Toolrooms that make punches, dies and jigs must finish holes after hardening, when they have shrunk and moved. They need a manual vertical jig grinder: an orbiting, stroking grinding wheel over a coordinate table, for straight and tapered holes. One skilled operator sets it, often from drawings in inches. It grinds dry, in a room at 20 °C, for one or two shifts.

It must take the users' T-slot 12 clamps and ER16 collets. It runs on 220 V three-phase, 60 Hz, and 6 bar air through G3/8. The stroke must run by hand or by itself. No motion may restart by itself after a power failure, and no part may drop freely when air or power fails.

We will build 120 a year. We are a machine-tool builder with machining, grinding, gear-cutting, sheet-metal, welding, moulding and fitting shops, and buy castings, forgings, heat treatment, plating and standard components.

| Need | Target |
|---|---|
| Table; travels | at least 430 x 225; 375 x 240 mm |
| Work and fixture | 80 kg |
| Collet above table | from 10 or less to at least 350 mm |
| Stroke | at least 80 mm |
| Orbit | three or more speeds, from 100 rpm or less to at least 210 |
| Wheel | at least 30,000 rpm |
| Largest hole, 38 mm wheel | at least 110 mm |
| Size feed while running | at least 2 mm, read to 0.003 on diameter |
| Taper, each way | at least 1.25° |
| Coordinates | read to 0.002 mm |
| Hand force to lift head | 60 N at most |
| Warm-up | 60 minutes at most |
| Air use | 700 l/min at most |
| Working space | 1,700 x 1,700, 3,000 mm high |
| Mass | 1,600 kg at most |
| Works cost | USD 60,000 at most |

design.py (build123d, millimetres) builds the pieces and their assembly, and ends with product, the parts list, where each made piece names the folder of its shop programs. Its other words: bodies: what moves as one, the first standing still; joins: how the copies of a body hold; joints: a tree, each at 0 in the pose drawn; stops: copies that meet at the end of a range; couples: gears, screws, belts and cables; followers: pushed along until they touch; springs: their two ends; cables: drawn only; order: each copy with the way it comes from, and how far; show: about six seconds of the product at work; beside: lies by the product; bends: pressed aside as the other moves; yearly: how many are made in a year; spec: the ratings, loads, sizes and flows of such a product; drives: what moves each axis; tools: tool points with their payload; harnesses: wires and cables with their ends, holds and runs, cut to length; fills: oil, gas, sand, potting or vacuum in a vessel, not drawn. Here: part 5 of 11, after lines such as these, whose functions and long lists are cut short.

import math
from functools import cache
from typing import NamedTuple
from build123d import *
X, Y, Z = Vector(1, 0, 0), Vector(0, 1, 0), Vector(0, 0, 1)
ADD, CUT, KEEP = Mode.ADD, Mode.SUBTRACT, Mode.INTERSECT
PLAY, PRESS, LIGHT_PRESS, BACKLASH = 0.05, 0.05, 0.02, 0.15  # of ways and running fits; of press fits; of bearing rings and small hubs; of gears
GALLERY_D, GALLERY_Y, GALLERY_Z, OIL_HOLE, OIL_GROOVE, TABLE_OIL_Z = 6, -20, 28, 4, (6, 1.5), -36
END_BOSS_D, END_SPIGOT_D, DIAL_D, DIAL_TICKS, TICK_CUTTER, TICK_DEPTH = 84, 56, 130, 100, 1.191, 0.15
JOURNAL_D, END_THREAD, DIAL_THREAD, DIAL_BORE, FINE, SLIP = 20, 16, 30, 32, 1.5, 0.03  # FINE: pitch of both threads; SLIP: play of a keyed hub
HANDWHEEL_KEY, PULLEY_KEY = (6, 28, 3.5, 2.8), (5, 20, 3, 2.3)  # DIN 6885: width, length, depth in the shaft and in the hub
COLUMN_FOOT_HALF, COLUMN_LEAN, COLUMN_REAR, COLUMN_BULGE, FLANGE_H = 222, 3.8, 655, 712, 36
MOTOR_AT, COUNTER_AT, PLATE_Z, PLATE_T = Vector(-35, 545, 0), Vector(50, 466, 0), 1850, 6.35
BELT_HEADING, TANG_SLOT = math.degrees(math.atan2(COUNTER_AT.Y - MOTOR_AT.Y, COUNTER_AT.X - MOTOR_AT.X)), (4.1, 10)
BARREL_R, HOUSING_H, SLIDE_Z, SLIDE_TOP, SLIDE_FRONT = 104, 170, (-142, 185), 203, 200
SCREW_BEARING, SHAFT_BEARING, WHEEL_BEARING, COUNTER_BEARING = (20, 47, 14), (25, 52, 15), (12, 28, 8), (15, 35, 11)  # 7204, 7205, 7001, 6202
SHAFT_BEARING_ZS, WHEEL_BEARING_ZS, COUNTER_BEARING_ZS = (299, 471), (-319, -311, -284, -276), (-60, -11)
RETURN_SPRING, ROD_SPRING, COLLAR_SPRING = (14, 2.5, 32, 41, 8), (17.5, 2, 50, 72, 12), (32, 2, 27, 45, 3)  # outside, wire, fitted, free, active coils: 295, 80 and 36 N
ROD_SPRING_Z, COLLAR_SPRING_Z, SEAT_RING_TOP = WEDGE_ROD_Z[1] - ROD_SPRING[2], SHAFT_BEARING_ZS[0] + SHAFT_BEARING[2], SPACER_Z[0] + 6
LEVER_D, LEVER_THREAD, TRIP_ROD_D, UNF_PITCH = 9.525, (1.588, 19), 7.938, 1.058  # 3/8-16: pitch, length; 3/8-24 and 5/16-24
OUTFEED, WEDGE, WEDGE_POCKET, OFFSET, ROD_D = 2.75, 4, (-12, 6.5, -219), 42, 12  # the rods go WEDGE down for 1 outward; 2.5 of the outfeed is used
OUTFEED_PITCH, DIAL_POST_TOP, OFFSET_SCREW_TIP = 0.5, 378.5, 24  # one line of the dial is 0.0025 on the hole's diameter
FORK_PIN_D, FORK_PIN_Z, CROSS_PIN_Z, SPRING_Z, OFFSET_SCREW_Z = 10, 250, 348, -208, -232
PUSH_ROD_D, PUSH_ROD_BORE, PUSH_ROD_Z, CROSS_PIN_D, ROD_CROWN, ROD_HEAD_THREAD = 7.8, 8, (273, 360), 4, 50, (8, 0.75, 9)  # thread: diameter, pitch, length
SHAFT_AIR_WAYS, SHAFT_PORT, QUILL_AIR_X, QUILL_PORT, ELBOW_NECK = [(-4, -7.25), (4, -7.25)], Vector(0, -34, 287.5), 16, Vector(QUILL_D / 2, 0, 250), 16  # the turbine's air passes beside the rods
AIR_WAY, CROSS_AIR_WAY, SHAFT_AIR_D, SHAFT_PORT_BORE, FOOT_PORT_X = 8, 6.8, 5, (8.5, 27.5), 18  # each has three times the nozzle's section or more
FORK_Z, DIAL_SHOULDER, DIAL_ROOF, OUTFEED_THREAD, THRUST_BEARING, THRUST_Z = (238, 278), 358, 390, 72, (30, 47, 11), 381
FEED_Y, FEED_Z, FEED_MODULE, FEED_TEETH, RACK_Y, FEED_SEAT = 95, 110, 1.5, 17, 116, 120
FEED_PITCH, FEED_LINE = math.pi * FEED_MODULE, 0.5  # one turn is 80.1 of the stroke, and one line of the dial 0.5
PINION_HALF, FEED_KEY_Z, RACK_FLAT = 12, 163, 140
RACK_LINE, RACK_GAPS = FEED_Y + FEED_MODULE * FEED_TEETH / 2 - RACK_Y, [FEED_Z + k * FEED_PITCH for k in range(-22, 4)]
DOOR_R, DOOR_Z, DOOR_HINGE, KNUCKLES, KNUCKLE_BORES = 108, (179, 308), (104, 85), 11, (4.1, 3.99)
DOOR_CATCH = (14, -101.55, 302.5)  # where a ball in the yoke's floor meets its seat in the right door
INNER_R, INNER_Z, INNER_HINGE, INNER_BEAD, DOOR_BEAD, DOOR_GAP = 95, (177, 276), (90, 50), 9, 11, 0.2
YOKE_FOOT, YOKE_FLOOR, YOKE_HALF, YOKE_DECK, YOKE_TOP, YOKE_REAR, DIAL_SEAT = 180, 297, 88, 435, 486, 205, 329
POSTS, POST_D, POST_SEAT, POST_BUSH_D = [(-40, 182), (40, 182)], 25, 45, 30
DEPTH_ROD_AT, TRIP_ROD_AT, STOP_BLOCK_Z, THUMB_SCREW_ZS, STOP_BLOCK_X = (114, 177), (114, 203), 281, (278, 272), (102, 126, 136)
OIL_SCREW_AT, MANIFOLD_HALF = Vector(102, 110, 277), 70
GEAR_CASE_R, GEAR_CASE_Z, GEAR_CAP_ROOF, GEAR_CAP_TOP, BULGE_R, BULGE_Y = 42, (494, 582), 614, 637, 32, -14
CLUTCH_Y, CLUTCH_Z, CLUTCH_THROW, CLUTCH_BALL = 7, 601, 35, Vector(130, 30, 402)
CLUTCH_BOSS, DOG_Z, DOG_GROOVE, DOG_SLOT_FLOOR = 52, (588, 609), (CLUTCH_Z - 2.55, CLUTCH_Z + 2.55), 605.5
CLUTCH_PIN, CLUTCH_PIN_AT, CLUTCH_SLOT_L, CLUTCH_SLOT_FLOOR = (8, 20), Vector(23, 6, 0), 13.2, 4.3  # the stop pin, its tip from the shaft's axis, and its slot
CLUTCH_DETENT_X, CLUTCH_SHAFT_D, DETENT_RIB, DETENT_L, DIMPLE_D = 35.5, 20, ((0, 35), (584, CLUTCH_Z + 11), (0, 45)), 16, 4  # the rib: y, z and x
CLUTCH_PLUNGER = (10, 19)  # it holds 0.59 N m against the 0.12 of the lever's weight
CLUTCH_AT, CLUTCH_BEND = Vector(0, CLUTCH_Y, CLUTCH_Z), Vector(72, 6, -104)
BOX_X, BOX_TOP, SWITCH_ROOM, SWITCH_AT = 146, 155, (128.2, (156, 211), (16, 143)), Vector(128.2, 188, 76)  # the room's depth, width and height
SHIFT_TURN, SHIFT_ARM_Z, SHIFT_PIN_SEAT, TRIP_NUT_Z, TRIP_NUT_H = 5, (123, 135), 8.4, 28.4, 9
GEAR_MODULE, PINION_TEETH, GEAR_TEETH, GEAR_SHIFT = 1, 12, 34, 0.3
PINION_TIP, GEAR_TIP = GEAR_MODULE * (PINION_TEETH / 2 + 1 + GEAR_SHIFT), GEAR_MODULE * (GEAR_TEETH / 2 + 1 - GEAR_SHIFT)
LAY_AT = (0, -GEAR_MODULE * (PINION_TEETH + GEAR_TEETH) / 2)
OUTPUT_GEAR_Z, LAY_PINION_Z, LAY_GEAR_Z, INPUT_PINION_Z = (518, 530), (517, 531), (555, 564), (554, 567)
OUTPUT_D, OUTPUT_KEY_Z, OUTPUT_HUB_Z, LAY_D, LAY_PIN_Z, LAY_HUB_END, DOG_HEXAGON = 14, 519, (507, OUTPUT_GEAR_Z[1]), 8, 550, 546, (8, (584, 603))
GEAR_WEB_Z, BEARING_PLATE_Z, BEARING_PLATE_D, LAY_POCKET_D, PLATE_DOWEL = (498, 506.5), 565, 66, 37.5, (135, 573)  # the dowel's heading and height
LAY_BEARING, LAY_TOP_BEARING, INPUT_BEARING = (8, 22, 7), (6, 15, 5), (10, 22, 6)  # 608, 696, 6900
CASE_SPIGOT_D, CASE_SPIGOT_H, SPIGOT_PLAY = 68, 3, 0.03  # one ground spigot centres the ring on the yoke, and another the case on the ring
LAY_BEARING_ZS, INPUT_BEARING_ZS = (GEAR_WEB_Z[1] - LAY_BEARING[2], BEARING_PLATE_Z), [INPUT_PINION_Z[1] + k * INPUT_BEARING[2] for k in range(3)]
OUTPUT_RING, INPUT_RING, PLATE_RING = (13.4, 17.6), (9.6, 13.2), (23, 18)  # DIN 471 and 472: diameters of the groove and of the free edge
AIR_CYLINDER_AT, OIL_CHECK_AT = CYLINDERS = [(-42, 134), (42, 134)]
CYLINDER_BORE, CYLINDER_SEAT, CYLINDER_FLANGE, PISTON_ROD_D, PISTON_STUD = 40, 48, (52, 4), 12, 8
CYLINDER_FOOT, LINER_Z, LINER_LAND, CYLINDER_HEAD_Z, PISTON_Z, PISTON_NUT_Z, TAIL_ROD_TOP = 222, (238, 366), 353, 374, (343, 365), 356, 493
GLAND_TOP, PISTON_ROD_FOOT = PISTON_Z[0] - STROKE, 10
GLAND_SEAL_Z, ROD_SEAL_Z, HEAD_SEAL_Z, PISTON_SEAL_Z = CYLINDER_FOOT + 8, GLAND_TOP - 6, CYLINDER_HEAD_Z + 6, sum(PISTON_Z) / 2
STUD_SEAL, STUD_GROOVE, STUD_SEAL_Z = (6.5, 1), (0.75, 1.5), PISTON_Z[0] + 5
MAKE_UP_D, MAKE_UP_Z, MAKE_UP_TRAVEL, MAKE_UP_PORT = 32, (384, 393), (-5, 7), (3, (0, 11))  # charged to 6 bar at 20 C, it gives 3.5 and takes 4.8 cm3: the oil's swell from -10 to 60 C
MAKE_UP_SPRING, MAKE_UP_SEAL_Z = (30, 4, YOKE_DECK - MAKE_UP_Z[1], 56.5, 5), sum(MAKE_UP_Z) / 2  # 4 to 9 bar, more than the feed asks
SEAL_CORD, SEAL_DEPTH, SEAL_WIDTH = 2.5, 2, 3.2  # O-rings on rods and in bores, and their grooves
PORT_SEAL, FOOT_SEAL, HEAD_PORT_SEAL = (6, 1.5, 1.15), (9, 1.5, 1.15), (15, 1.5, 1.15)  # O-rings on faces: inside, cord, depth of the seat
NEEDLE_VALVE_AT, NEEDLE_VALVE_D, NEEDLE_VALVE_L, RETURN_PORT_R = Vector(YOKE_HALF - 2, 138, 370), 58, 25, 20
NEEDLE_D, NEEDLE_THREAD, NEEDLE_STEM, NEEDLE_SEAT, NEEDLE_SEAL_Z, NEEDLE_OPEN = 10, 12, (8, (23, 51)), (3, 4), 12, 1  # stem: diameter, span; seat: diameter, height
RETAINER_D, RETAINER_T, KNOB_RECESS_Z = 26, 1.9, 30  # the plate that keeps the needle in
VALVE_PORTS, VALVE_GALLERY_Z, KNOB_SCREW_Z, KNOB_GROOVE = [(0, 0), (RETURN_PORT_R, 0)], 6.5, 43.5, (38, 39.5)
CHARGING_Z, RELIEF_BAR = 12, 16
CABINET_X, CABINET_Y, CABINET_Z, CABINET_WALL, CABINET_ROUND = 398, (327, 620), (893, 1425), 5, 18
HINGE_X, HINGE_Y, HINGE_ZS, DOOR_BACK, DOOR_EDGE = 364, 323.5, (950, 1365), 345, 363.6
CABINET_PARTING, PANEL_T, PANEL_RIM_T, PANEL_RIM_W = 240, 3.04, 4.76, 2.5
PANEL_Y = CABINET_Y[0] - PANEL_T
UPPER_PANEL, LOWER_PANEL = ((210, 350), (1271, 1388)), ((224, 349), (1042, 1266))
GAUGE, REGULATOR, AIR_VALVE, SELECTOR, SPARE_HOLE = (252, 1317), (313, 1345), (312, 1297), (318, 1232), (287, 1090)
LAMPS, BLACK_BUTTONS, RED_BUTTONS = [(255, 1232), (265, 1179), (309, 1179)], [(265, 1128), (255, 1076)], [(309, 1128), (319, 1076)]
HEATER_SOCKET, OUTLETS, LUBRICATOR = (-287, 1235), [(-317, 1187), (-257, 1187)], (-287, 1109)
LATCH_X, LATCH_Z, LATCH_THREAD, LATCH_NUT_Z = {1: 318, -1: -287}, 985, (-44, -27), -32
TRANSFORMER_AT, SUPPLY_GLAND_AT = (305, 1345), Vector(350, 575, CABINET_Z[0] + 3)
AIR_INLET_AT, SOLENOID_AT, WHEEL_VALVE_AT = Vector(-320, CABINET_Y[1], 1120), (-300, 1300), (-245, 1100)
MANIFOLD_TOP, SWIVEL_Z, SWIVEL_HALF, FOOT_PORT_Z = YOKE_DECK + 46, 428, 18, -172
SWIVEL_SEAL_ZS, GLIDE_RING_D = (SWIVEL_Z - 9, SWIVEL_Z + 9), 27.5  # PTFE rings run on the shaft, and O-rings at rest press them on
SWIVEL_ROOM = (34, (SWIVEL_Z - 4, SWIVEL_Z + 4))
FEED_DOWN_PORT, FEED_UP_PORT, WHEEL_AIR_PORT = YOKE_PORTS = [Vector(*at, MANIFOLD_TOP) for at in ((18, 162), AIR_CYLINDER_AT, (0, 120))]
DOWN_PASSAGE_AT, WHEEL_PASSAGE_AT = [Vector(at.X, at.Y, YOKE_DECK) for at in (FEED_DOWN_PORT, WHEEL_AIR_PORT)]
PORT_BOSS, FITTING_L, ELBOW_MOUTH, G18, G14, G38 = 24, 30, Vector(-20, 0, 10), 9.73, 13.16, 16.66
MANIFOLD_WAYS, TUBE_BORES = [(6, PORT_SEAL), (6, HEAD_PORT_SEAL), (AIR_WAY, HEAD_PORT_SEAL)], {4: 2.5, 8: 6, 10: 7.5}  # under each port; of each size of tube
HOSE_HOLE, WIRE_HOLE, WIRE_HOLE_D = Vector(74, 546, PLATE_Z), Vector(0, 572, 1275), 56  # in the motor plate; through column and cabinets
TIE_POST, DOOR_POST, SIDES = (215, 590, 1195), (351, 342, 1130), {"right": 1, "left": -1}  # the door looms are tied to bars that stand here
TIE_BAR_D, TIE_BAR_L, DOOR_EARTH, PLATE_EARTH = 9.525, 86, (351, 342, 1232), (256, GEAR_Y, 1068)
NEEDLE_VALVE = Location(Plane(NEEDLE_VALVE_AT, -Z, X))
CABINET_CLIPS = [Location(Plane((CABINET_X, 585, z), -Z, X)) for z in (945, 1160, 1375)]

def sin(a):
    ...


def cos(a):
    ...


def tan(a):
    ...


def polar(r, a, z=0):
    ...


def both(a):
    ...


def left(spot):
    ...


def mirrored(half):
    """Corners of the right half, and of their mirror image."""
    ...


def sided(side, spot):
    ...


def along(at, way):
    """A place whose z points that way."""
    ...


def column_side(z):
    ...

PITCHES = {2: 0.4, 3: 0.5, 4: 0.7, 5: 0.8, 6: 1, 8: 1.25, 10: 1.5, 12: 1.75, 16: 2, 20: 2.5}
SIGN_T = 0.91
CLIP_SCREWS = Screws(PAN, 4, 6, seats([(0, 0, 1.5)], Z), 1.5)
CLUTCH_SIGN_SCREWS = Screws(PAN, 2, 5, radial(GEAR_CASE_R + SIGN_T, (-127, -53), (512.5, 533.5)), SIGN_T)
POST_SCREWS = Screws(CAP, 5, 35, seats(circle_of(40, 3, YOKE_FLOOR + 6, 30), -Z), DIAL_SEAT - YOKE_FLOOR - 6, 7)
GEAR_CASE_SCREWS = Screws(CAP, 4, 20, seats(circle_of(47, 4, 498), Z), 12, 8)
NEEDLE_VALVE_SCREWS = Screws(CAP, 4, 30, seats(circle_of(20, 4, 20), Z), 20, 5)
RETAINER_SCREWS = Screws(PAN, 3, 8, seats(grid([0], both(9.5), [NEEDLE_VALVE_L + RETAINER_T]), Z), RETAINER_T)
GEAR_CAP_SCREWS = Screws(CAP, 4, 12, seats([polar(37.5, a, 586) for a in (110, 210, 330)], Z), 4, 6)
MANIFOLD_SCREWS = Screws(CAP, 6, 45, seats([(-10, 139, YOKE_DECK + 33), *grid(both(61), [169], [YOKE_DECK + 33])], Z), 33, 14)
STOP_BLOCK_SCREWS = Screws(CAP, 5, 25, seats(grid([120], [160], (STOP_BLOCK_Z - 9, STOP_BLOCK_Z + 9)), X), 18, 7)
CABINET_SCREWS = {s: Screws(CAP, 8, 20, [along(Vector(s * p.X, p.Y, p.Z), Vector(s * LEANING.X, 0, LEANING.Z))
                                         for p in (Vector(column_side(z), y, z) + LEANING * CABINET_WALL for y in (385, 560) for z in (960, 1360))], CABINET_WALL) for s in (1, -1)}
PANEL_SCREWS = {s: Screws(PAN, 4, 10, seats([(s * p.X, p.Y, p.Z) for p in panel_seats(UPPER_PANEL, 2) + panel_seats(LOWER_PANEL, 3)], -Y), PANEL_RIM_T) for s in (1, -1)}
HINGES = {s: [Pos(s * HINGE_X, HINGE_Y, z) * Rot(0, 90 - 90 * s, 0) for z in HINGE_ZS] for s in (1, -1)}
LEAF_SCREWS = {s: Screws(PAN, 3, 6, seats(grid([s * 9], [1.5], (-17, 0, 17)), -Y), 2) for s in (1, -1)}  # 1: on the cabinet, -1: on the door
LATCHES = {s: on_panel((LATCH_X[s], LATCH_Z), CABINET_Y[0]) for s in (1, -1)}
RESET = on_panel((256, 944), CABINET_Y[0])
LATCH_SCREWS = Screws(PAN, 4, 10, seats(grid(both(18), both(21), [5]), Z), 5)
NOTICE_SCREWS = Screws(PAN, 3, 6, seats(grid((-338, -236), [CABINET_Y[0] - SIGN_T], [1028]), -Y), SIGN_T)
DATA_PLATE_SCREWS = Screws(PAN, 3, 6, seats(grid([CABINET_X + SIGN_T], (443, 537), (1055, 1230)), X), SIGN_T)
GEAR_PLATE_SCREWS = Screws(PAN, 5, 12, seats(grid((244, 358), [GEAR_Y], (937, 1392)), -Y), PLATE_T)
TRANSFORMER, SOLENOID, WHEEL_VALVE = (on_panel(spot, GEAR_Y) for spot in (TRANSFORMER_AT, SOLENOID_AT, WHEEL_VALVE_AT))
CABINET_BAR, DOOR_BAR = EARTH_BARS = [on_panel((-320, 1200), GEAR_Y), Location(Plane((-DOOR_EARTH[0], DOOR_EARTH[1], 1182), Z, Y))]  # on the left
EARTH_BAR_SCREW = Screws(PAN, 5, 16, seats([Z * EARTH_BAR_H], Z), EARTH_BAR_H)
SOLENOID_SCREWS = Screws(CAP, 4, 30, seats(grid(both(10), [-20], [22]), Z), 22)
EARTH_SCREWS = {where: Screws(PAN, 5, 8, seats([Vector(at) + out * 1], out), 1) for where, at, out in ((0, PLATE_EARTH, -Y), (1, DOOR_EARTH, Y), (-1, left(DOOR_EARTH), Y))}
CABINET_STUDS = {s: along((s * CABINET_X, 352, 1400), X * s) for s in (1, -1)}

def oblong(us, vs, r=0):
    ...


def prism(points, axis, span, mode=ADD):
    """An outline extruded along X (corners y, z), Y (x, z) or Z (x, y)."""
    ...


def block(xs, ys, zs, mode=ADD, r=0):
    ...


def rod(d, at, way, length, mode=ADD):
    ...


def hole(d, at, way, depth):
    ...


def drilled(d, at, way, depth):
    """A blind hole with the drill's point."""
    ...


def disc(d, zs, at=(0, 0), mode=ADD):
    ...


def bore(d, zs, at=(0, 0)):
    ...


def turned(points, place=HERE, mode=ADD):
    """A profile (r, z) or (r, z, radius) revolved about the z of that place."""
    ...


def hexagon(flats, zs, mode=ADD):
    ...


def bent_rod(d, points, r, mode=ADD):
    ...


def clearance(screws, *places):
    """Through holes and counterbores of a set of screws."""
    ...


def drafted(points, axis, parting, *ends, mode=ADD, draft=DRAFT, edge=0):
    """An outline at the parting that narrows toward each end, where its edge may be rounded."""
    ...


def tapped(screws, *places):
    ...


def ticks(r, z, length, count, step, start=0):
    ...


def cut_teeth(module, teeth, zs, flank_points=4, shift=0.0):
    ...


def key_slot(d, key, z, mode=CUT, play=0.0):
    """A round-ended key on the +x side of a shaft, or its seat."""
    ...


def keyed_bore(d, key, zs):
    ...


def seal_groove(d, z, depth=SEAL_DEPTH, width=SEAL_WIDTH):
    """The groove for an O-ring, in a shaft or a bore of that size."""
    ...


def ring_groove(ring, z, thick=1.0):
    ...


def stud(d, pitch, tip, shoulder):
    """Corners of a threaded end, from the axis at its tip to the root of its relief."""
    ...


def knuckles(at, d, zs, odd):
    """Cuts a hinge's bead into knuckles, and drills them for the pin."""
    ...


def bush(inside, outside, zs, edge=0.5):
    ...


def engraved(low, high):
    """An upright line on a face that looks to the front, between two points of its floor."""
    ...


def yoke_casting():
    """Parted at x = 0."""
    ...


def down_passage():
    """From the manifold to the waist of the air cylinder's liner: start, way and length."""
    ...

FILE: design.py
def make_yoke():
    with BuildPart() as part:
        add(yoke_casting())
        for at in (DOOR_HINGE, left(DOOR_HINGE)):
            knuckles(at, DOOR_BEAD, DOOR_Z, 1)
        bore(44, (YOKE_FLOOR, YOKE_TOP))
        bore(SHAFT_BEARING[1] - LIGHT_PRESS, (YOKE_FLOOR, SHAFT_BEARING_ZS[0] + SHAFT_BEARING[2]))
        disc(CASE_SPIGOT_D - SPIGOT_PLAY, (YOKE_TOP, YOKE_TOP + CASE_SPIGOT_H))
        bore(SHAFT_BEARING[1] - LIGHT_PRESS, (SHAFT_BEARING_ZS[1], YOKE_TOP + CASE_SPIGOT_H))
        for at in POSTS:
            bore(POST_BUSH_D, (YOKE_FOOT, YOKE_DECK), at)
        for at in CYLINDERS:
            bore(CYLINDER_SEAT, (CYLINDER_FOOT, YOKE_DECK), at)
            bore(CYLINDER_FLANGE[0] + 0.5, (YOKE_DECK - CYLINDER_FLANGE[1], YOKE_DECK), at)
            bore(16, (YOKE_FOOT, CYLINDER_FOOT), at)
        bore(16, (YOKE_FOOT, YOKE_FOOT + 32), (0, RACK_Y))
        hole(NEEDLE_VALVE_D + 1, NEEDLE_VALVE_AT, X, 5)
        for at in VALVE_PORTS:  # to the oil check, above its liner and at the waist
            hole(OIL_HOLE, (NEEDLE_VALVE * Pos(*at)).position, -X, 30)
        hole(4, OIL_SCREW_AT, -X, 10)
        for side in (1, -1):
            hole(6, sided(side, DOOR_CATCH) - Y, Y, DETENT_L + 6)
        drilled(AIR_WAY, WHEEL_PASSAGE_AT, -Z, YOKE_DECK - SWIVEL_Z + 4)  # air to the swivel
        hole(CROSS_AIR_WAY, (0, 0, SWIVEL_Z), Y, YOKE_REAR)
        hole(8, (0, YOKE_REAR, SWIVEL_Z), -Y, 13)
        hole(OIL_HOLE, *down_passage())
        clearance(POST_SCREWS)
        tapped(NEEDLE_VALVE_SCREWS, NEEDLE_VALVE)
        for screws in (GEAR_CASE_SCREWS, MANIFOLD_SCREWS, STOP_BLOCK_SCREWS):
            tapped(screws)
    return part.part


def make_guide_post():
    with BuildPart() as part:
        turned([(0, -POST_SEAT), ((POST_D + PRESS) / 2, -POST_SEAT, -1), ((POST_D + PRESS) / 2, 0), ((POST_D - SLIP) / 2, 0), ((POST_D - SLIP) / 2, 260, -2), (0, 260)])
    return part.part


def feed_rack_blank():
    with BuildPart() as part:
        turned([(0, 2), (12.5, 2, -1), (12.5, YOKE_FOOT), (8 + PRESS / 2, YOKE_FOOT), (8 + PRESS / 2, YOKE_FOOT + 30, -1), (0, YOKE_FOOT + 30)])
    return part.part


def make_feed_rack():
    with BuildPart() as part:
        add(feed_rack_blank())
        flank = [(RACK_LINE - h, FEED_PITCH / 4 + h * tan(20)) for h in (FEED_MODULE, -1.25 * FEED_MODULE)]
        gaps = [(y, middle + s * z) for middle in RACK_GAPS for s in (-1, 1) for y, z in flank[::-s]]
        prism([(-14, 0), (flank[0][0], 0), *gaps, (flank[0][0], RACK_FLAT), (-14, RACK_FLAT)], X, both(13), CUT)
    return part.part


def cylinder_liner_blank():
    inside, waist, land, (low, high) = CYLINDER_BORE / 2, CYLINDER_SEAT / 2 - 1.5, (CYLINDER_SEAT + PRESS) / 2, LINER_Z
    with BuildPart() as part:
        turned([(inside, low), (waist, low), (waist, LINER_LAND - 2), (land, LINER_LAND), (land, high), (inside, high, -1)])
    return part.part


def make_cylinder_liner():
    with BuildPart() as part:  # the room round its waist leads to the underside of the piston
        add(cylinder_liner_blank())
        hole(OIL_HOLE, (-CYLINDER_SEAT / 2, 0, GLAND_TOP - 4), X, CYLINDER_SEAT)
    return part.part


def make_cylinder_gland():
    inside, spigot, outside = PISTON_ROD_D / 2, (CYLINDER_BORE - PLAY) / 2, (CYLINDER_SEAT - PLAY) / 2
    with BuildPart() as part:  # its boss ends the stroke
        turned([(inside, CYLINDER_FOOT), (outside, CYLINDER_FOOT, -1), (outside, LINER_Z[0]), (spigot, LINER_Z[0]), (spigot, GLAND_TOP - 8, -0.5), (12, GLAND_TOP - 8), (12, GLAND_TOP, -0.5), (inside, GLAND_TOP)])
        seal_groove(CYLINDER_SEAT, GLAND_SEAL_Z)
        seal_groove(PISTON_ROD_D, ROD_SEAL_Z)
    return part.part


def make_cylinder_head():
    inside, outside, (flange_d, flange) = PISTON_ROD_D / 2, (CYLINDER_SEAT - PLAY) / 2, CYLINDER_FLANGE
    with BuildPart() as part:  # clamped by the manifold; its bore brings the air
        turned([(inside, CYLINDER_HEAD_Z), (outside, CYLINDER_HEAD_Z, -1), (outside, YOKE_DECK - flange), (flange_d / 2, YOKE_DECK - flange), (flange_d / 2, YOKE_DECK), (inside, YOKE_DECK)])
        seal_groove(CYLINDER_SEAT, HEAD_SEAL_Z)
    return part.part


def oil_check_head_blank():
    r, floor = MAKE_UP_D / 2, MAKE_UP_Z[0] + MAKE_UP_TRAVEL[0]
    with BuildPart() as part:
        add(make_cylinder_head())
        turned([(0, floor), (r, floor), (r, YOKE_DECK - 3), (r + 1, YOKE_DECK), (0, YOKE_DECK)], mode=CUT)
    return part.part


def make_oil_check_head():
    with BuildPart() as part:  # guides the tail rod and holds the make-up piston
        add(oil_check_head_blank())
        bore(MAKE_UP_PORT[0], (CYLINDER_HEAD_Z, YOKE_DECK), MAKE_UP_PORT[1])
    return part.part

def make_make_up_piston():
    """A ring round the tail rod; its sleeve guides the spring, and ends the travel under the manifold."""
    inside, r, (low, high), top = PISTON_ROD_D / 2 + PLAY, (MAKE_UP_D - PLAY) / 2, MAKE_UP_Z, YOKE_DECK - MAKE_UP_TRAVEL[1]
    with BuildPart() as part:
        turned([(inside, low), (r, low, -0.5), (r, high, -0.5), (10, high), (10, top, -1), (inside, top)])
        seal_groove(MAKE_UP_D, MAKE_UP_SEAL_Z)
        seal_groove(PISTON_ROD_D, MAKE_UP_SEAL_Z)
    return part.part


def make_piston():
    inside, outside, (low, high) = (PISTON_STUD + PLAY) / 2, CYLINDER_BORE / 2 - PLAY, PISTON_Z
    with BuildPart() as part:
        turned([(inside, low), (outside, low, -1), (outside, high, -1), (10, high), (10, PISTON_NUT_Z), (inside, PISTON_NUT_Z)])
        seal_groove(CYLINDER_BORE, PISTON_SEAL_Z)
    return part.part


def make_piston_rod():
    r, (low, high) = (PISTON_ROD_D - PLAY) / 2, PISTON_Z
    with BuildPart() as part:  # stands in the housing while the yoke rides over it
        turned([*stud(PISTON_ROD_FOOT, PITCHES[PISTON_ROD_FOOT], HOUSING_H - 20, HOUSING_H), (r, HOUSING_H), (r, low), (PISTON_STUD / 2, low), (PISTON_STUD / 2, PISTON_NUT_Z - 4),
                *stud(PISTON_STUD, PITCHES[PISTON_STUD], high, PISTON_NUT_Z - 4)[:0:-1], (1, high), (0, high - 1)])
        seal_groove(PISTON_STUD, STUD_SEAL_Z, *STUD_GROOVE)
    return part.part


def tail_rod_blank():
    r = (PISTON_ROD_D - PLAY) / 2
    with BuildPart() as part:
        turned([(0, PISTON_NUT_Z), (r, PISTON_NUT_Z), (r, TAIL_ROD_TOP, -1), (0, TAIL_ROD_TOP)])
        hole(PISTON_STUD, Z * PISTON_NUT_Z, Z, 14)
    return part.part


def driver_slot():
    return oblong(both(10), both(1))


def make_tail_rod():
    with BuildPart() as part:  # the oil piston's nut; it keeps the oil's room the same all through the stroke
        add(tail_rod_blank())
        prism(driver_slot(), Z, (TAIL_ROD_TOP - 2.5, TAIL_ROD_TOP), CUT)
    return part.part


def make_manifold():
    with BuildPart() as part:
        block(both(MANIFOLD_HALF), (106, 203), (YOKE_DECK, MANIFOLD_TOP), r=6)
        clearance(MANIFOLD_SCREWS)
        for at, (d, (inside, cord, depth)) in zip(YOKE_PORTS, MANIFOLD_WAYS):
            hole(G14, at, -Z, 16)  # G1/4 port
            hole(d, at, -Z, MANIFOLD_TOP - YOKE_DECK)
            hole(inside + 2 * cord, (at.X, at.Y, YOKE_DECK), Z, depth)
        bore(PISTON_ROD_D + 2, (YOKE_DECK, MANIFOLD_TOP), OIL_CHECK_AT)  # room for the tail rod
    return part.part


def needle_valve_blank():
    (seat_d, seat), r = NEEDLE_SEAT, NEEDLE_VALVE_D / 2
    with BuildPart() as part:
        turned([(seat_d / 2, 0), (r, 0), (r, NEEDLE_VALVE_L, -0.5), (NEEDLE_THREAD / 2, NEEDLE_VALVE_L), (NEEDLE_THREAD / 2, 16), (NEEDLE_D / 2, 16), (NEEDLE_D / 2, seat), (seat_d / 2, seat)])
    return part.part


def valve_gallery():
    return Vector(-NEEDLE_VALVE_D / 2, 0, VALVE_GALLERY_Z), X, NEEDLE_VALVE_D / 2 + RETURN_PORT_R - 1


def charging_port():
    return Vector(NEEDLE_VALVE_D / 2, 0, CHARGING_Z), -X


def relief_port():
    return Vector(0, NEEDLE_VALVE_D / 2, VALVE_GALLERY_Z), -Y


def make_charging_nipple():
    with BuildPart() as part:  # DIN 71412 C: its head points away from the yoke, under the knob
        turned([(0, -5), (3, -5), (3, 0), (4, 0), (4, 7), (0, 7)])
        block(both(4.5), both(4.5), (7, 16), r=1)
        turned([(0, 0), (2.2, 0), (2.2, 9.5), (3.25, 11), (2, 13.5), (0, 13.5)], along(Z * 11.5, X))
    return part.part


def make_relief_valve():
    with BuildPart() as part:
        turned([(0, -4.5), (2.5, -4.5), (2.5, 0), (3.4, 0), (3.4, 18, -0.5), (0, 18)])
        hexagon(7, (0, 12))
    return part.part


def make_needle_valve_body():
    with BuildPart() as part:  # the oil passes from the seat down a plugged gallery to the return port
        add(needle_valve_blank())
        drilled(OIL_HOLE, VALVE_PORTS[1], Z, CHARGING_Z + 3)
        drilled(OIL_HOLE, *valve_gallery())
        hole(5, *valve_gallery()[:2], 9)  # the plug at the top lets the air out while the nipple below is charged
        drilled(5, *charging_port(), 9)
        hole(6, *charging_port(), 7.5)
        hole(OIL_HOLE, *relief_port(), NEEDLE_VALVE_D / 2)
        hole(5, *relief_port(), 9)
        for at in VALVE_PORTS:
            hole(PORT_SEAL[0] + 2 * PORT_SEAL[1], at, Z, PORT_SEAL[2])
        clearance(NEEDLE_VALVE_SCREWS)
        tapped(RETAINER_SCREWS)
    return part.part


def make_needle_retainer():
    with BuildPart() as part:
        span = (NEEDLE_VALVE_L, NEEDLE_VALVE_L + RETAINER_T)
        disc(RETAINER_D, span)
        bore(NEEDLE_STEM[0] + 0.5, span)
        clearance(RETAINER_SCREWS)
    return part.part


def make_valve_needle():
    r, (seat_d, seat), (stem_d, (shoulder, top)) = (NEEDLE_D - PLAY) / 2, NEEDLE_SEAT, NEEDLE_STEM
    with BuildPart() as part:
        turned([(0, seat - 3), (seat_d / 2 - 1, seat - 3), (seat_d / 2 + 0.5, seat + 1.5), (seat_d / 2 + 0.5, 9), (r, 9, -0.5), (r, 17.5), (NEEDLE_THREAD / 2, 18.5), (NEEDLE_THREAD / 2, shoulder),
                ((stem_d - SLIP) / 2, shoulder), ((stem_d - SLIP) / 2, top, -1), (0, top)])
        seal_groove(NEEDLE_D, NEEDLE_SEAL_Z)
    return part.part


def needle_valve_knob_blank():
    back, recess, (stem_d, (_, top)) = NEEDLE_VALVE_L + 0.2, RETAINER_D / 2 + 1, NEEDLE_STEM
    with BuildPart() as part:
        turned([(stem_d / 2, KNOB_RECESS_Z), (recess, KNOB_RECESS_Z), (recess, back), (30, back, -0.5), *oblong((30, 28.5), KNOB_GROOVE), (30, 49, 2), (7, 49), (7, top, 1), (stem_d / 2, top)])
    return part.part


def make_needle_valve_knob():
    with BuildPart() as part:
        add(needle_valve_knob_blank())
        hole(5, (0, 0, KNOB_SCREW_Z), -X, 31)
    return part.part


def make_o_ring(inside, cord=SEAL_CORD, seat=0):
    with BuildPart() as part:
        with Locations((0, 0, seat / 2)):
            Torus((inside + cord) / 2, cord / 2)
    return part.part


def make_stop_block():
    (back, face, boss), zs = STOP_BLOCK_X, (STOP_BLOCK_Z - 19, STOP_BLOCK_Z + 19)
    with BuildPart() as part:
        block((back, face), (150, 214), zs)
        for (x, y), d, z in zip((DEPTH_ROD_AT, TRIP_ROD_AT), (LEVER_D, 8), THUMB_SCREW_ZS):
            rod(16, (face, y, z), X, boss - face)
            bore(d, zs, (x, y))
            hole(6, (x, y, z), X, boss - x)
        clearance(STOP_BLOCK_SCREWS)
    return part.part


def make_depth_rod():
    with BuildPart() as part:
        disc(LEVER_D, (BOX_TOP, 340))
        drilled(5, Z * BOX_TOP, Z, SHIFT_PIN_SEAT + 1)
    return part.part


def make_depth_rod_knob():
    with BuildPart() as part:
        turned([(LEVER_D / 2, 0), (10, 0, -1), (10, 11, -1), (LEVER_D / 2, 11)])
    return part.part


def make_trip_rod():
    with BuildPart() as part:
        disc(TRIP_ROD_D, (TRIP_NUT_Z - 2, 345))
    return part.part


def drive_shaft_blank():
    r, shoulder, end_r, (low, high) = SHAFT_BEARING[0] / 2, SHAFT_BEARING_ZS[0], (OUTPUT_D - SLIP) / 2, OUTPUT_HUB_Z
    with BuildPart() as part:
        turned([(0, FORK_Z[0]), (34, FORK_Z[0], -1), (34, 295, -1), (16, 295, 1), (16, shoulder), (r, shoulder), (r, YOKE_TOP + 11, -1), (9, YOKE_TOP + 11), (9, low),
                (end_r, low), (end_r, high + 3.5, -0.5), (0, high + 3.5)])
        ring_groove(OUTPUT_RING, high)
    return part.part


def drive_shaft_slots():
    """As seen along x: the fork across which the quill's head floats, and the cross pin's slot."""
    half = CROSS_PIN_D / 2 + PLAY
    return [oblong(both(19 + PLAY), (FORK_Z[0] - 20, FORK_Z[1]), 6.5), oblong(both(half), (CROSS_PIN_Z - OUTFEED * WEDGE - half, CROSS_PIN_Z + half), CROSS_PIN_D / 2)]


def make_drive_shaft():
    with BuildPart() as part:
        add(drive_shaft_blank())
        for corners in drive_shaft_slots():
            prism(corners, X, both(35), CUT)
        key_slot(OUTPUT_D, PULLEY_KEY, OUTPUT_KEY_Z)
        hole(FORK_PIN_D - LIGHT_PRESS, (0, -35, FORK_PIN_Z), Y, 70)
        drilled(PUSH_ROD_BORE, Z * FORK_Z[1], Z, PUSH_ROD_Z[1] + 2 - FORK_Z[1])
        for at in SHAFT_AIR_WAYS:
            drilled(SHAFT_AIR_D, (*at, FORK_Z[1]), Z, SWIVEL_Z + 3 - FORK_Z[1])
            hole(6, (*at, FORK_Z[1]), Z, 8)  # plugged
            hole(SHAFT_AIR_D - 0.2, (*at, SWIVEL_Z), Vector(at), 6)
        hole(SHAFT_PORT_BORE[0], SHAFT_PORT, Y, SHAFT_PORT_BORE[1])
        hole(G18, SHAFT_PORT, Y, 9.5)  # G1/8 port
    return part.part


def make_air_swivel():
    with BuildPart() as part:  # brings the turbine's air into the turning shaft between two glide rings
        bush(SHAFT_BEARING[0] + 0.2, 44 + PRESS, (SWIVEL_Z - SWIVEL_HALF, SWIVEL_Z + SWIVEL_HALF))
        bore(*SWIVEL_ROOM)
        for z in SWIVEL_SEAL_ZS:
            seal_groove(GLIDE_RING_D, z)
        hole(CROSS_AIR_WAY, (0, 0, SWIVEL_Z), Y, 23)
    return part.part


def make_glide_ring():
    with BuildPart() as part:
        bush(SHAFT_BEARING[0], GLIDE_RING_D, (0, 3), 0)
        prism([(-3, 0), (-2.8, 0), (3, 3), (2.8, 3)], X, (0, GLIDE_RING_D), CUT)  # the scarf, which the pressure closes
    return part.part


def push_rod_blank():
    (face, top), r = PUSH_ROD_Z, PUSH_ROD_D / 2
    with BuildPart() as part:
        turned([(0, face), (15, face), (15, face + 4, -1), (r, face + 4, 0.8), (r, top, -0.5), (0, top)])
    return part.part


def make_push_rod():
    with BuildPart() as part:
        add(push_rod_blank())
        hole(CROSS_PIN_D, (-7, 0, CROSS_PIN_Z), X, 14)
    return part.part


def make_thrust_collar():
    """It slides on the drive shaft, and carries the shaft washer of a 51106 on its spigot."""
    inside, spigot, foot = SHAFT_BEARING[0] / 2 + PLAY, (THRUST_BEARING[0] + LIGHT_PRESS / 2) / 2, COLLAR_SPRING_Z + COLLAR_SPRING[2]
    with BuildPart() as part:
        turned([(inside, foot, -0.5), (22, foot, -0.5), (22, THRUST_Z, -0.5), (spigot, THRUST_Z), (spigot, THRUST_Z + 3, -0.5), (inside, THRUST_Z + 3, -0.5)])
        hole(CROSS_PIN_D, (-24, 0, CROSS_PIN_Z), X, 48)
    return part.part


def index_ticks():
    """The floor of each line, from its lower end."""
    return [[Vector(48 * sin(1.8 * k), TICK_DEPTH - 48, DIAL_SHOULDER + z) for z in (-length, 1)] for k, length in enumerate((19, 14, 14))]


def make_dial_post():
    with BuildPart() as part:
        turned([(25, DIAL_SEAT), (56, DIAL_SEAT), (56, 334), (48, 337), (48, DIAL_SHOULDER), *stud(OUTFEED_THREAD, OUTFEED_PITCH, DIAL_POST_TOP, DIAL_SHOULDER)[:0:-1], (25, DIAL_POST_TOP)])
        hole(6, (0, 0, CROSS_PIN_Z), X, 50)
        tapped(POST_SCREWS)
        for low, high in index_ticks():
            engraved(low, high)
    return part.part


def outfeed_ticks():
    return 51.2, DIAL_SHOULDER - 5, 3.5, DIAL_TICKS, 360 / DIAL_TICKS


def outfeed_dial_blank():
    r, (edge, skirt, *_), stop_face, seat = OUTFEED_THREAD / 2, outfeed_ticks(), DIAL_SHOULDER + OUTFEED * WEDGE, THRUST_Z + THRUST_BEARING[2]
    with BuildPart() as part:
        turned([(48.2, skirt), (edge, skirt), (edge, skirt + 6), (53.5, 373), (53.5, 386), (52.5, 386), (52.5, 388), (54, 388), (54, 399), (49, 405), (13.5, 405),
                (13.5, seat), *(((THRUST_BEARING[1] - LIGHT_PRESS) / 2, z) for z in (seat, DIAL_ROOF)), (r + 0.25, DIAL_ROOF), (r + 0.25, DIAL_ROOF - 2), (r, DIAL_ROOF - 2), (r, stop_face), (48.2, stop_face)])
    return part.part


def make_outfeed_dial():
    with BuildPart() as part:
        add(outfeed_dial_blank())
        ticks(*outfeed_ticks())
    return part.part


def gear_case_ring_blank():
    recess, spigot, roof, top = CASE_SPIGOT_D / 2, (CASE_SPIGOT_D - SPIGOT_PLAY) / 2, YOKE_TOP + CASE_SPIGOT_H + 0.5, GEAR_CASE_Z[0]
    with BuildPart() as part:
        turned([(23, roof), (recess, roof), (recess, YOKE_TOP, -0.5), (55, YOKE_TOP), (55, top), (spigot, top), (spigot, top + CASE_SPIGOT_H, -0.5), (23, top + CASE_SPIGOT_H)])
    return part.part


def make_gear_case_ring():
    with BuildPart() as part:
        add(gear_case_ring_blank())
        clearance(GEAR_CASE_SCREWS)
    return part.part


def gear_case_casting():
    low, high = GEAR_CASE_Z
    with BuildPart() as part:
        turned([(0, low), (53, low), (52, low + 8, 3), (GEAR_CASE_R, low + 10, 2), (GEAR_CASE_R, high), (0, high)])
        turned([(0, high - 38), (BULGE_R - 6, high - 38), (BULGE_R, high - 32, 5), (BULGE_R, high), (0, high)], Pos(0, BULGE_Y))
    return part.part


def gear_case_blank():
    (low, high), (web_low, web_high), seat, recess = GEAR_CASE_Z, GEAR_WEB_Z, BEARING_PLATE_D / 2, CASE_SPIGOT_D / 2
    with BuildPart() as part:
        add(gear_case_casting())
        turned([(0, low), (recess + 0.5, low), (recess, low + 0.5), (recess, web_low), (10, web_low), (10, web_high), (31, web_high), (31, BEARING_PLATE_Z), (seat, BEARING_PLATE_Z), (seat, high), (0, high)], mode=CUT)
    return part.part


def plate_dowel():
    heading, z = PLATE_DOWEL
    return polar(GEAR_CASE_R, heading, z), -polar(1, heading)


def make_gear_case():
    with BuildPart() as part:  # packed with grease
        add(gear_case_blank())
        bore(LAY_POCKET_D, (LAY_GEAR_Z[0] - 1, GEAR_CASE_Z[1]), LAY_AT)
        bore(LAY_BEARING[1] + 1, (GEAR_WEB_Z[1], GEAR_CASE_Z[1]), LAY_AT)
        bore(LAY_BEARING[1], (LAY_BEARING_ZS[0], GEAR_WEB_Z[1]), LAY_AT)
        bore(LAY_BEARING[1] - 3, GEAR_WEB_Z, LAY_AT)
        hole(4, *plate_dowel(), 12)
        clearance(GEAR_CASE_SCREWS)
        tapped(GEAR_CAP_SCREWS)
        tapped(CLUTCH_SIGN_SCREWS)
    return part.part


def output_gear_blank():
    low, high = OUTPUT_GEAR_Z
    with BuildPart() as part:
        turned([(OUTPUT_D / 2, OUTPUT_HUB_Z[0], -0.5), (12, OUTPUT_HUB_Z[0], -0.5), (12, low, 1), (GEAR_TIP, low), (GEAR_TIP, high), (OUTPUT_D / 2, high, -0.5)])
    return part.part


def make_output_gear():
    with BuildPart() as part:
        add(output_gear_blank())
        cut_teeth(GEAR_MODULE, GEAR_TEETH, OUTPUT_GEAR_Z, shift=-GEAR_SHIFT)
        keyed_bore(OUTPUT_D, PULLEY_KEY, OUTPUT_HUB_Z)
    return part.part


def layshaft_blank():
    journal, seat, (low, high), (foot, neck) = LAY_BEARING[0] / 2, (LAY_D + LIGHT_PRESS) / 2, LAY_PINION_Z, LAY_BEARING_ZS
    top_d, _, top_width = LAY_TOP_BEARING
    with BuildPart() as part:
        turned([(0, foot), (journal, foot, -0.3), (journal, GEAR_WEB_Z[1]), (5, GEAR_WEB_Z[1]), (5, low), (PINION_TIP, low), (PINION_TIP, high), (5, high), (5, LAY_HUB_END), (seat, LAY_HUB_END),
                (seat, neck, -0.3), (top_d / 2, neck), (top_d / 2, neck + top_width, -0.3), (0, neck + top_width)])
    return part.part


def make_layshaft():
    with BuildPart() as part:
        add(layshaft_blank())
        cut_teeth(GEAR_MODULE, PINION_TEETH, LAY_PINION_Z, shift=GEAR_SHIFT)
        hole(3, (-8, 0, LAY_PIN_Z), X, 16)
    return part.part


def lay_gear_blank():
    low, high = LAY_GEAR_Z
    with BuildPart() as part:
        turned([(LAY_D / 2, LAY_HUB_END), (7, LAY_HUB_END, -0.5), (7, low, 1), (GEAR_TIP, low), (GEAR_TIP, high), (LAY_D / 2, high)])
    return part.part


def make_lay_gear():
    with BuildPart() as part:  # pressed on and pinned
        add(lay_gear_blank())
        cut_teeth(GEAR_MODULE, GEAR_TEETH, LAY_GEAR_Z, shift=-GEAR_SHIFT)
        hole(3, (-8, 0, LAY_PIN_Z), X, 16)
    return part.part


def input_pinion_blank():
    r, (low, high), (_, (_, top)) = INPUT_BEARING[0] / 2, INPUT_PINION_Z, DOG_HEXAGON
    with BuildPart() as part:
        turned([(0, low), (PINION_TIP, low), (PINION_TIP, high), (r, high), (r, top, -1.2), (0, top)])
        ring_groove(INPUT_RING, INPUT_BEARING_ZS[2])
    return part.part


def make_input_pinion():
    flats, (low, high) = DOG_HEXAGON
    with BuildPart() as part:  # the clutch dog slides on its hexagon
        add(input_pinion_blank())
        cut_teeth(GEAR_MODULE, PINION_TEETH, INPUT_PINION_Z, shift=GEAR_SHIFT)
        with BuildSketch(Plane.XY.offset(low)):
            Circle(flats)
            RegularPolygon(flats / 2, 6, major_radius=False, mode=CUT)
        extrude(amount=high - low, mode=CUT)
    return part.part


def bearing_plate_blank():
    seat, r, top = INPUT_BEARING[1] / 2, (BEARING_PLATE_D - SLIP) / 2, GEAR_CASE_Z[1]
    with BuildPart() as part:
        turned([(seat - 1.5, BEARING_PLATE_Z), (r, BEARING_PLATE_Z, -0.5), (r, top), (seat, top), (seat, INPUT_BEARING_ZS[0]), (seat - 1.5, INPUT_BEARING_ZS[0])])
        ring_groove(PLATE_RING, INPUT_BEARING_ZS[2])
    return part.part


def make_bearing_plate():
    with BuildPart() as part:  # dowelled in the gear case and clamped by its cap
        add(bearing_plate_blank())
        bore(LAY_TOP_BEARING[1], (BEARING_PLATE_Z, BEARING_PLATE_Z + LAY_TOP_BEARING[2] + 0.1), LAY_AT)
        bore(LAY_TOP_BEARING[1] - 3, (BEARING_PLATE_Z, GEAR_CASE_Z[1]), LAY_AT)
        drilled(4, *plate_dowel(), 18)
    return part.part


def clutch_dog_blank():
    with BuildPart() as part:
        turned([(4, DOG_Z[0]), (13, DOG_Z[0], -0.5), *oblong((13, 9), DOG_GROOVE), (13, DOG_Z[1], -0.5), (4, DOG_Z[1])])
    return part.part


def make_clutch_dog():
    with BuildPart() as part:
        add(clutch_dog_blank())
        hexagon(DOG_HEXAGON[0] + 2 * PLAY, DOG_Z, CUT)
        block(both(14), both(TANG_SLOT[0] / 2), (DOG_SLOT_FLOOR, DOG_Z[1]), CUT)
    return part.part


def gear_cap_casting():
    foot = GEAR_CASE_Z[1]
    with BuildPart() as part:
        turned([(0, foot), (GEAR_CASE_R, foot), (GEAR_CASE_R, foot + 4.5), (29, foot + 6, 2), (28, 618, 8), (17, 622, 2), (17, GEAR_CAP_TOP), (0, GEAR_CAP_TOP)], Rot(0, 0, 90))
        turned([(0, foot), (BULGE_R, foot), (BULGE_R, foot + 4), (0, foot + 7)], Pos(0, BULGE_Y) * Rot(0, 0, 90))
        turned([(0, 0), (14.6, 0), (13.5, CLUTCH_BOSS), (0, CLUTCH_BOSS)], along(CLUTCH_AT, X))
        drafted(oblong(*DETENT_RIB[:2], 3), X, *DETENT_RIB[2])  # carries the detent and the stop pin
    return part.part


def gear_cap_blank():
    with BuildPart() as part:
        add(gear_cap_casting())
        bore(40, (GEAR_CASE_Z[1], GEAR_CAP_ROOF))
        bore(24, (GEAR_CAP_ROOF, GEAR_CAP_TOP))
    return part.part


def make_gear_cap():
    with BuildPart() as part:
        add(gear_cap_blank())
        hole(CLUTCH_SHAFT_D, CLUTCH_AT, X, CLUTCH_BOSS)
        hole(CLUTCH_PLUNGER[0], CLUTCH_AT + X * CLUTCH_DETENT_X, Y, DETENT_RIB[0][1])
        hole(CLUTCH_PIN[0] - LIGHT_PRESS, CLUTCH_AT + CLUTCH_PIN_AT, Y, CLUTCH_PIN[1] + 2)
        clearance(GEAR_CAP_SCREWS)
    return part.part


def clutch_shaft_blank():
    r = CLUTCH_SHAFT_D / 2 - SLIP
    with BuildPart() as part:
        turned([(0, 9.5), (r, 9.5), (r, CLUTCH_BOSS + 0.1), (14, CLUTCH_BOSS + 0.1), (14, 73, 4), (0, 73)], along((0, 0, 0), X))
    return part.part


def clutch_slot():
    """The stop pin stands in it: it keeps the shaft in, and ends its throw."""
    return oblong([CLUTCH_PIN_AT.X + x for x in both(CLUTCH_PIN[0] / 2 + PLAY)], both(CLUTCH_SLOT_L / 2), 3.5)


def mid_throw(way):
    """The shaft is built as it stands half way between in and out."""
    return way.rotate(Axis.X, CLUTCH_THROW / 2)


def clutch_dimples():
    """Seats of the detent's ball with the clutch in and out: where each begins, and its way."""
    return [(X * CLUTCH_DETENT_X + out * CLUTCH_SHAFT_D / 2, -out) for out in (Y.rotate(Axis.X, turn) for turn in both(CLUTCH_THROW / 2))]


def make_clutch_shaft():
    with BuildPart() as part:
        add(clutch_shaft_blank())
        prism(clutch_slot(), Y, (CLUTCH_SLOT_FLOOR, CLUTCH_SHAFT_D), CUT)
        hole(21, (0, 0, 0), X, 14)
        rod(5, mid_throw(Vector(9.5, -CLUTCH_Y, 0)), X, 5)
        hole(LEVER_D, mid_throw(clutch_lever_path()[0] + Z * 5), mid_throw(-Z), 25)
        for at, way in clutch_dimples():
            drilled(DIMPLE_D, at, way, 1.2)
    return part.part


def clutch_lever_path():
    return [Vector(63, 0, -1), Vector(63, 0, -30), CLUTCH_BEND, CLUTCH_BALL - CLUTCH_AT]


def make_clutch_lever():
    with BuildPart() as part:
        bent_rod(LEVER_D, clutch_lever_path(), 40)
    return part.part


# Cabinets and readout

def cabinet_room(wall):
    (y0, y1), low, high, inset = CABINET_Y, CABINET_Z[0] + wall + 3, CABINET_Z[1] - wall - 3, wall / cos(COLUMN_LEAN)
    with BuildPart() as room:
        prism([(column_side(low) + inset, low), (CABINET_X - wall, low), (CABINET_X - wall, high), (column_side(high) + inset, high)], Y, (y0 + wall, y1 - wall))
        fillet(room.edges(), CABINET_ROUND - wall)
    return room.part


@cache
def cabinet_shell():
    """Top, bottom and back have draft from the parting, which lies just outside the round next to the column."""
    (y0, y1), (z0, z1) = CABINET_Y, CABINET_Z
    with BuildPart() as part:
        for x0, x1, way in ((CABINET_PARTING, CABINET_X, 1), (150, CABINET_PARTING, -1)):
            with BuildPart() as half:
                drafted(oblong((y0 - 50, y1 + 3.5), CABINET_Z), X, CABINET_PARTING, x1 if way > 0 else x0)
                prism([(column_side(z0), z0), (CABINET_X, z0), (CABINET_X, z1), (column_side(z1), z1)], Y, (y0, y1 + 10), KEEP)
                fillet([e for e in half.edges() if abs(e.center().X - CABINET_PARTING) > 0.1], CABINET_ROUND)
        add(cabinet_room(CABINET_WALL), mode=CUT)
    return part.part


def handed(shape, side):
    return add(shape) if side > 0 else mirror(shape, Plane.YZ)


def boss(d, at, out, length):
    """A cast boss whose face lies at that point."""
    turned([(0, -length), (d / 2 + length * tan(2), -length), (d / 2, 0), (0, 0)], along(at, out))

def cabinet_casting(side):
    with BuildPart() as part:  # bosses and keeper
        handed(cabinet_shell(), side)
        block((0, side * (HINGE_X + 0.4)), (300, DOOR_BACK + 1), (800, 1500), CUT)
        block((LATCH_X[side] - 15, LATCH_X[side] + 15), (DOOR_BACK + 1, DOOR_BACK + 6), (CABINET_Z[0] + 5, CABINET_Z[0] + 24))
        x, y, z = TIE_POST
        prism(oblong((side * (column_side(z) + 2), side * (x + 6)), (z - 6, z + 6), 3), Y, (y, CABINET_Y[1] - 12))
        boss(14, (CABINET_STUDS[side] * Pos(0, 0, -11)).position, -X * side, 8)
        if side > 0:
            for seat in GEAR_PLATE_SCREWS.seats:
                boss(13, seat.position + Y * PLATE_T, -Y, 6)
            boss(42, SUPPLY_GLAND_AT + Z * 9, Z, 6)
        else:
            for seat in (place * seat for place in (SOLENOID, WHEEL_VALVE) for seat in SOLENOID_SCREWS.seats):
                boss(12, seat.position + Y * SOLENOID_SCREWS.grip, -Y, 12)
            boss(13, CABINET_BAR.position, -Y, 12)
    return part.part


def cabinet(side):
    with BuildPart() as part:
        add(cabinet_casting(side))
        clearance(CABINET_SCREWS[side])
        tapped(LEAF_SCREWS[1], *HINGES[side])
        hole(6, sided(side, TIE_POST), Y, 12)
        hole(6, CABINET_STUDS[side].position, -X * side, 12)
        hole(WIRE_HOLE_D + 1, WIRE_HOLE, X * side, 220)
        if side > 0:
            tapped(DATA_PLATE_SCREWS)
            tapped(GEAR_PLATE_SCREWS)
            tapped(CLIP_SCREWS, *CABINET_CLIPS)
            hole(32, SUPPLY_GLAND_AT, Z, 10)
            hole(44, SUPPLY_GLAND_AT, -Z, 5)
        else:
            tapped(SOLENOID_SCREWS, SOLENOID, WHEEL_VALVE)
            tapped(EARTH_BAR_SCREW, CABINET_BAR)
            hole(17, AIR_INLET_AT, -Y, 10)
            hole(30, AIR_INLET_AT, Y, 5)
    return part.part


def make_right_cabinet():
    return cabinet(1)


def make_left_cabinet():
    return cabinet(-1)


def door_openings(side):
    return [oblong((side * (x0 + 11), side * (x1 - 11)), (z0 + 8, z1 - 8), 8) for (x0, x1), (z0, z1) in (UPPER_PANEL, LOWER_PANEL)]


def cabinet_door_casting(side):
    with BuildPart() as part:
        handed(cabinet_shell(), side)
        block((0, side * (HINGE_X + 1)), (300, DOOR_BACK + 0.9), (800, 1500), KEEP)
        for spot in (DOOR_POST, DOOR_EARTH):
            boss(13, sided(side, spot), Y, 12)
        if side < 0:
            boss(13, DOOR_BAR.position, Y, 12)
    return part.part


def cabinet_door(side):
    with BuildPart() as part:
        add(cabinet_door_casting(side))
        block((side * DOOR_EDGE, side * CABINET_X), CABINET_Y, CABINET_Z, CUT)
        for corners in door_openings(side):
            prism(corners, Y, (320, 340), CUT)
        hole(6, sided(side, DOOR_POST), -Y, 11.5)
        tapped(EARTH_SCREWS[side])
        tapped(PANEL_SCREWS[side])
        tapped(LEAF_SCREWS[-1], *HINGES[side])
        tapped(LATCH_SCREWS, LATCHES[side])
        hole(14, LATCHES[side].position, Y, 10)
        if side > 0:
            hole(22.5, RESET.position, Y, 10)
        else:
            tapped(NOTICE_SCREWS)
            tapped(EARTH_BAR_SCREW, DOOR_BAR)
    return part.part


def make_right_cabinet_door():
    return cabinet_door(1)


def make_left_cabinet_door():
    return cabinet_door(-1)


def panel_field(side, size):
    """The sunk face of a panel, inside its rim and the bosses of its screws."""
    (x0, x1), (z0, z1) = size
    edge, boss = (x1 - x0) / 2 - PANEL_RIM_W, (x1 - x0) / 2 - 12
    zs = sorted({round(seat.position.Z, 3) for seat in PANEL_SCREWS[side].seats if z0 < seat.position.Z < z1})
    bosses = [p for z in zs for p in ((edge, z - 6, 3.3), (boss, z - 6, 5.5), (boss, z + 6, 5.5), (edge, z + 6, 3.3))][2:-2]
    return [(side * (x0 + x1) / 2 + x, z, r) for x, z, r in mirrored([(boss, z0 + PANEL_RIM_W, 3.3), *bosses, (boss, z1 - PANEL_RIM_W, 3.3)])]


def panel(side, size, devices):
    (x0, x1), zs = size
    front = CABINET_Y[0] - PANEL_RIM_T
    with BuildPart() as part:
        prism(oblong((side * x0, side * x1), zs, 5), Y, (front, CABINET_Y[0]))
        prism(panel_field(side, size), Y, (front, PANEL_Y), CUT)
        clearance(PANEL_SCREWS[side])
        for x, z in devices:
            hole(22.5, (x, PANEL_Y, z), Y, PANEL_T)  # 22 hole
    return part.part


def make_wheel_air_panel():
    return panel(1, UPPER_PANEL, [GAUGE, REGULATOR, AIR_VALVE])


def make_feed_air_panel():
    return panel(-1, UPPER_PANEL, [left(GAUGE), left(REGULATOR)])


def make_switch_panel():
    return panel(1, LOWER_PANEL, [SELECTOR, *LAMPS, *BLACK_BUTTONS, *RED_BUTTONS, SPARE_HOLE])


def make_socket_panel():
    return panel(-1, LOWER_PANEL, [HEATER_SOCKET, *OUTLETS, LUBRICATOR])


def make_lubricator_notice():
    with BuildPart() as part:
        prism(oblong((-344, -230), (1016, 1040), 2), Y, (CABINET_Y[0] - SIGN_T, CABINET_Y[0]))
        clearance(NOTICE_SCREWS)
    return part.part


def make_data_plate():
    with BuildPart() as part:
        prism(oblong((437, 543), (1049, 1236), 3), X, (CABINET_X, CABINET_X + SIGN_T))
        clearance(DATA_PLATE_SCREWS)
    return part.part


def make_device(front, depth=40):
    """A 22 device: its profile in front of the panel, and its threaded barrel behind."""
    with BuildPart() as part:
        turned([(0, -depth), (11, -depth), (11, 0), *front])
    return part.part
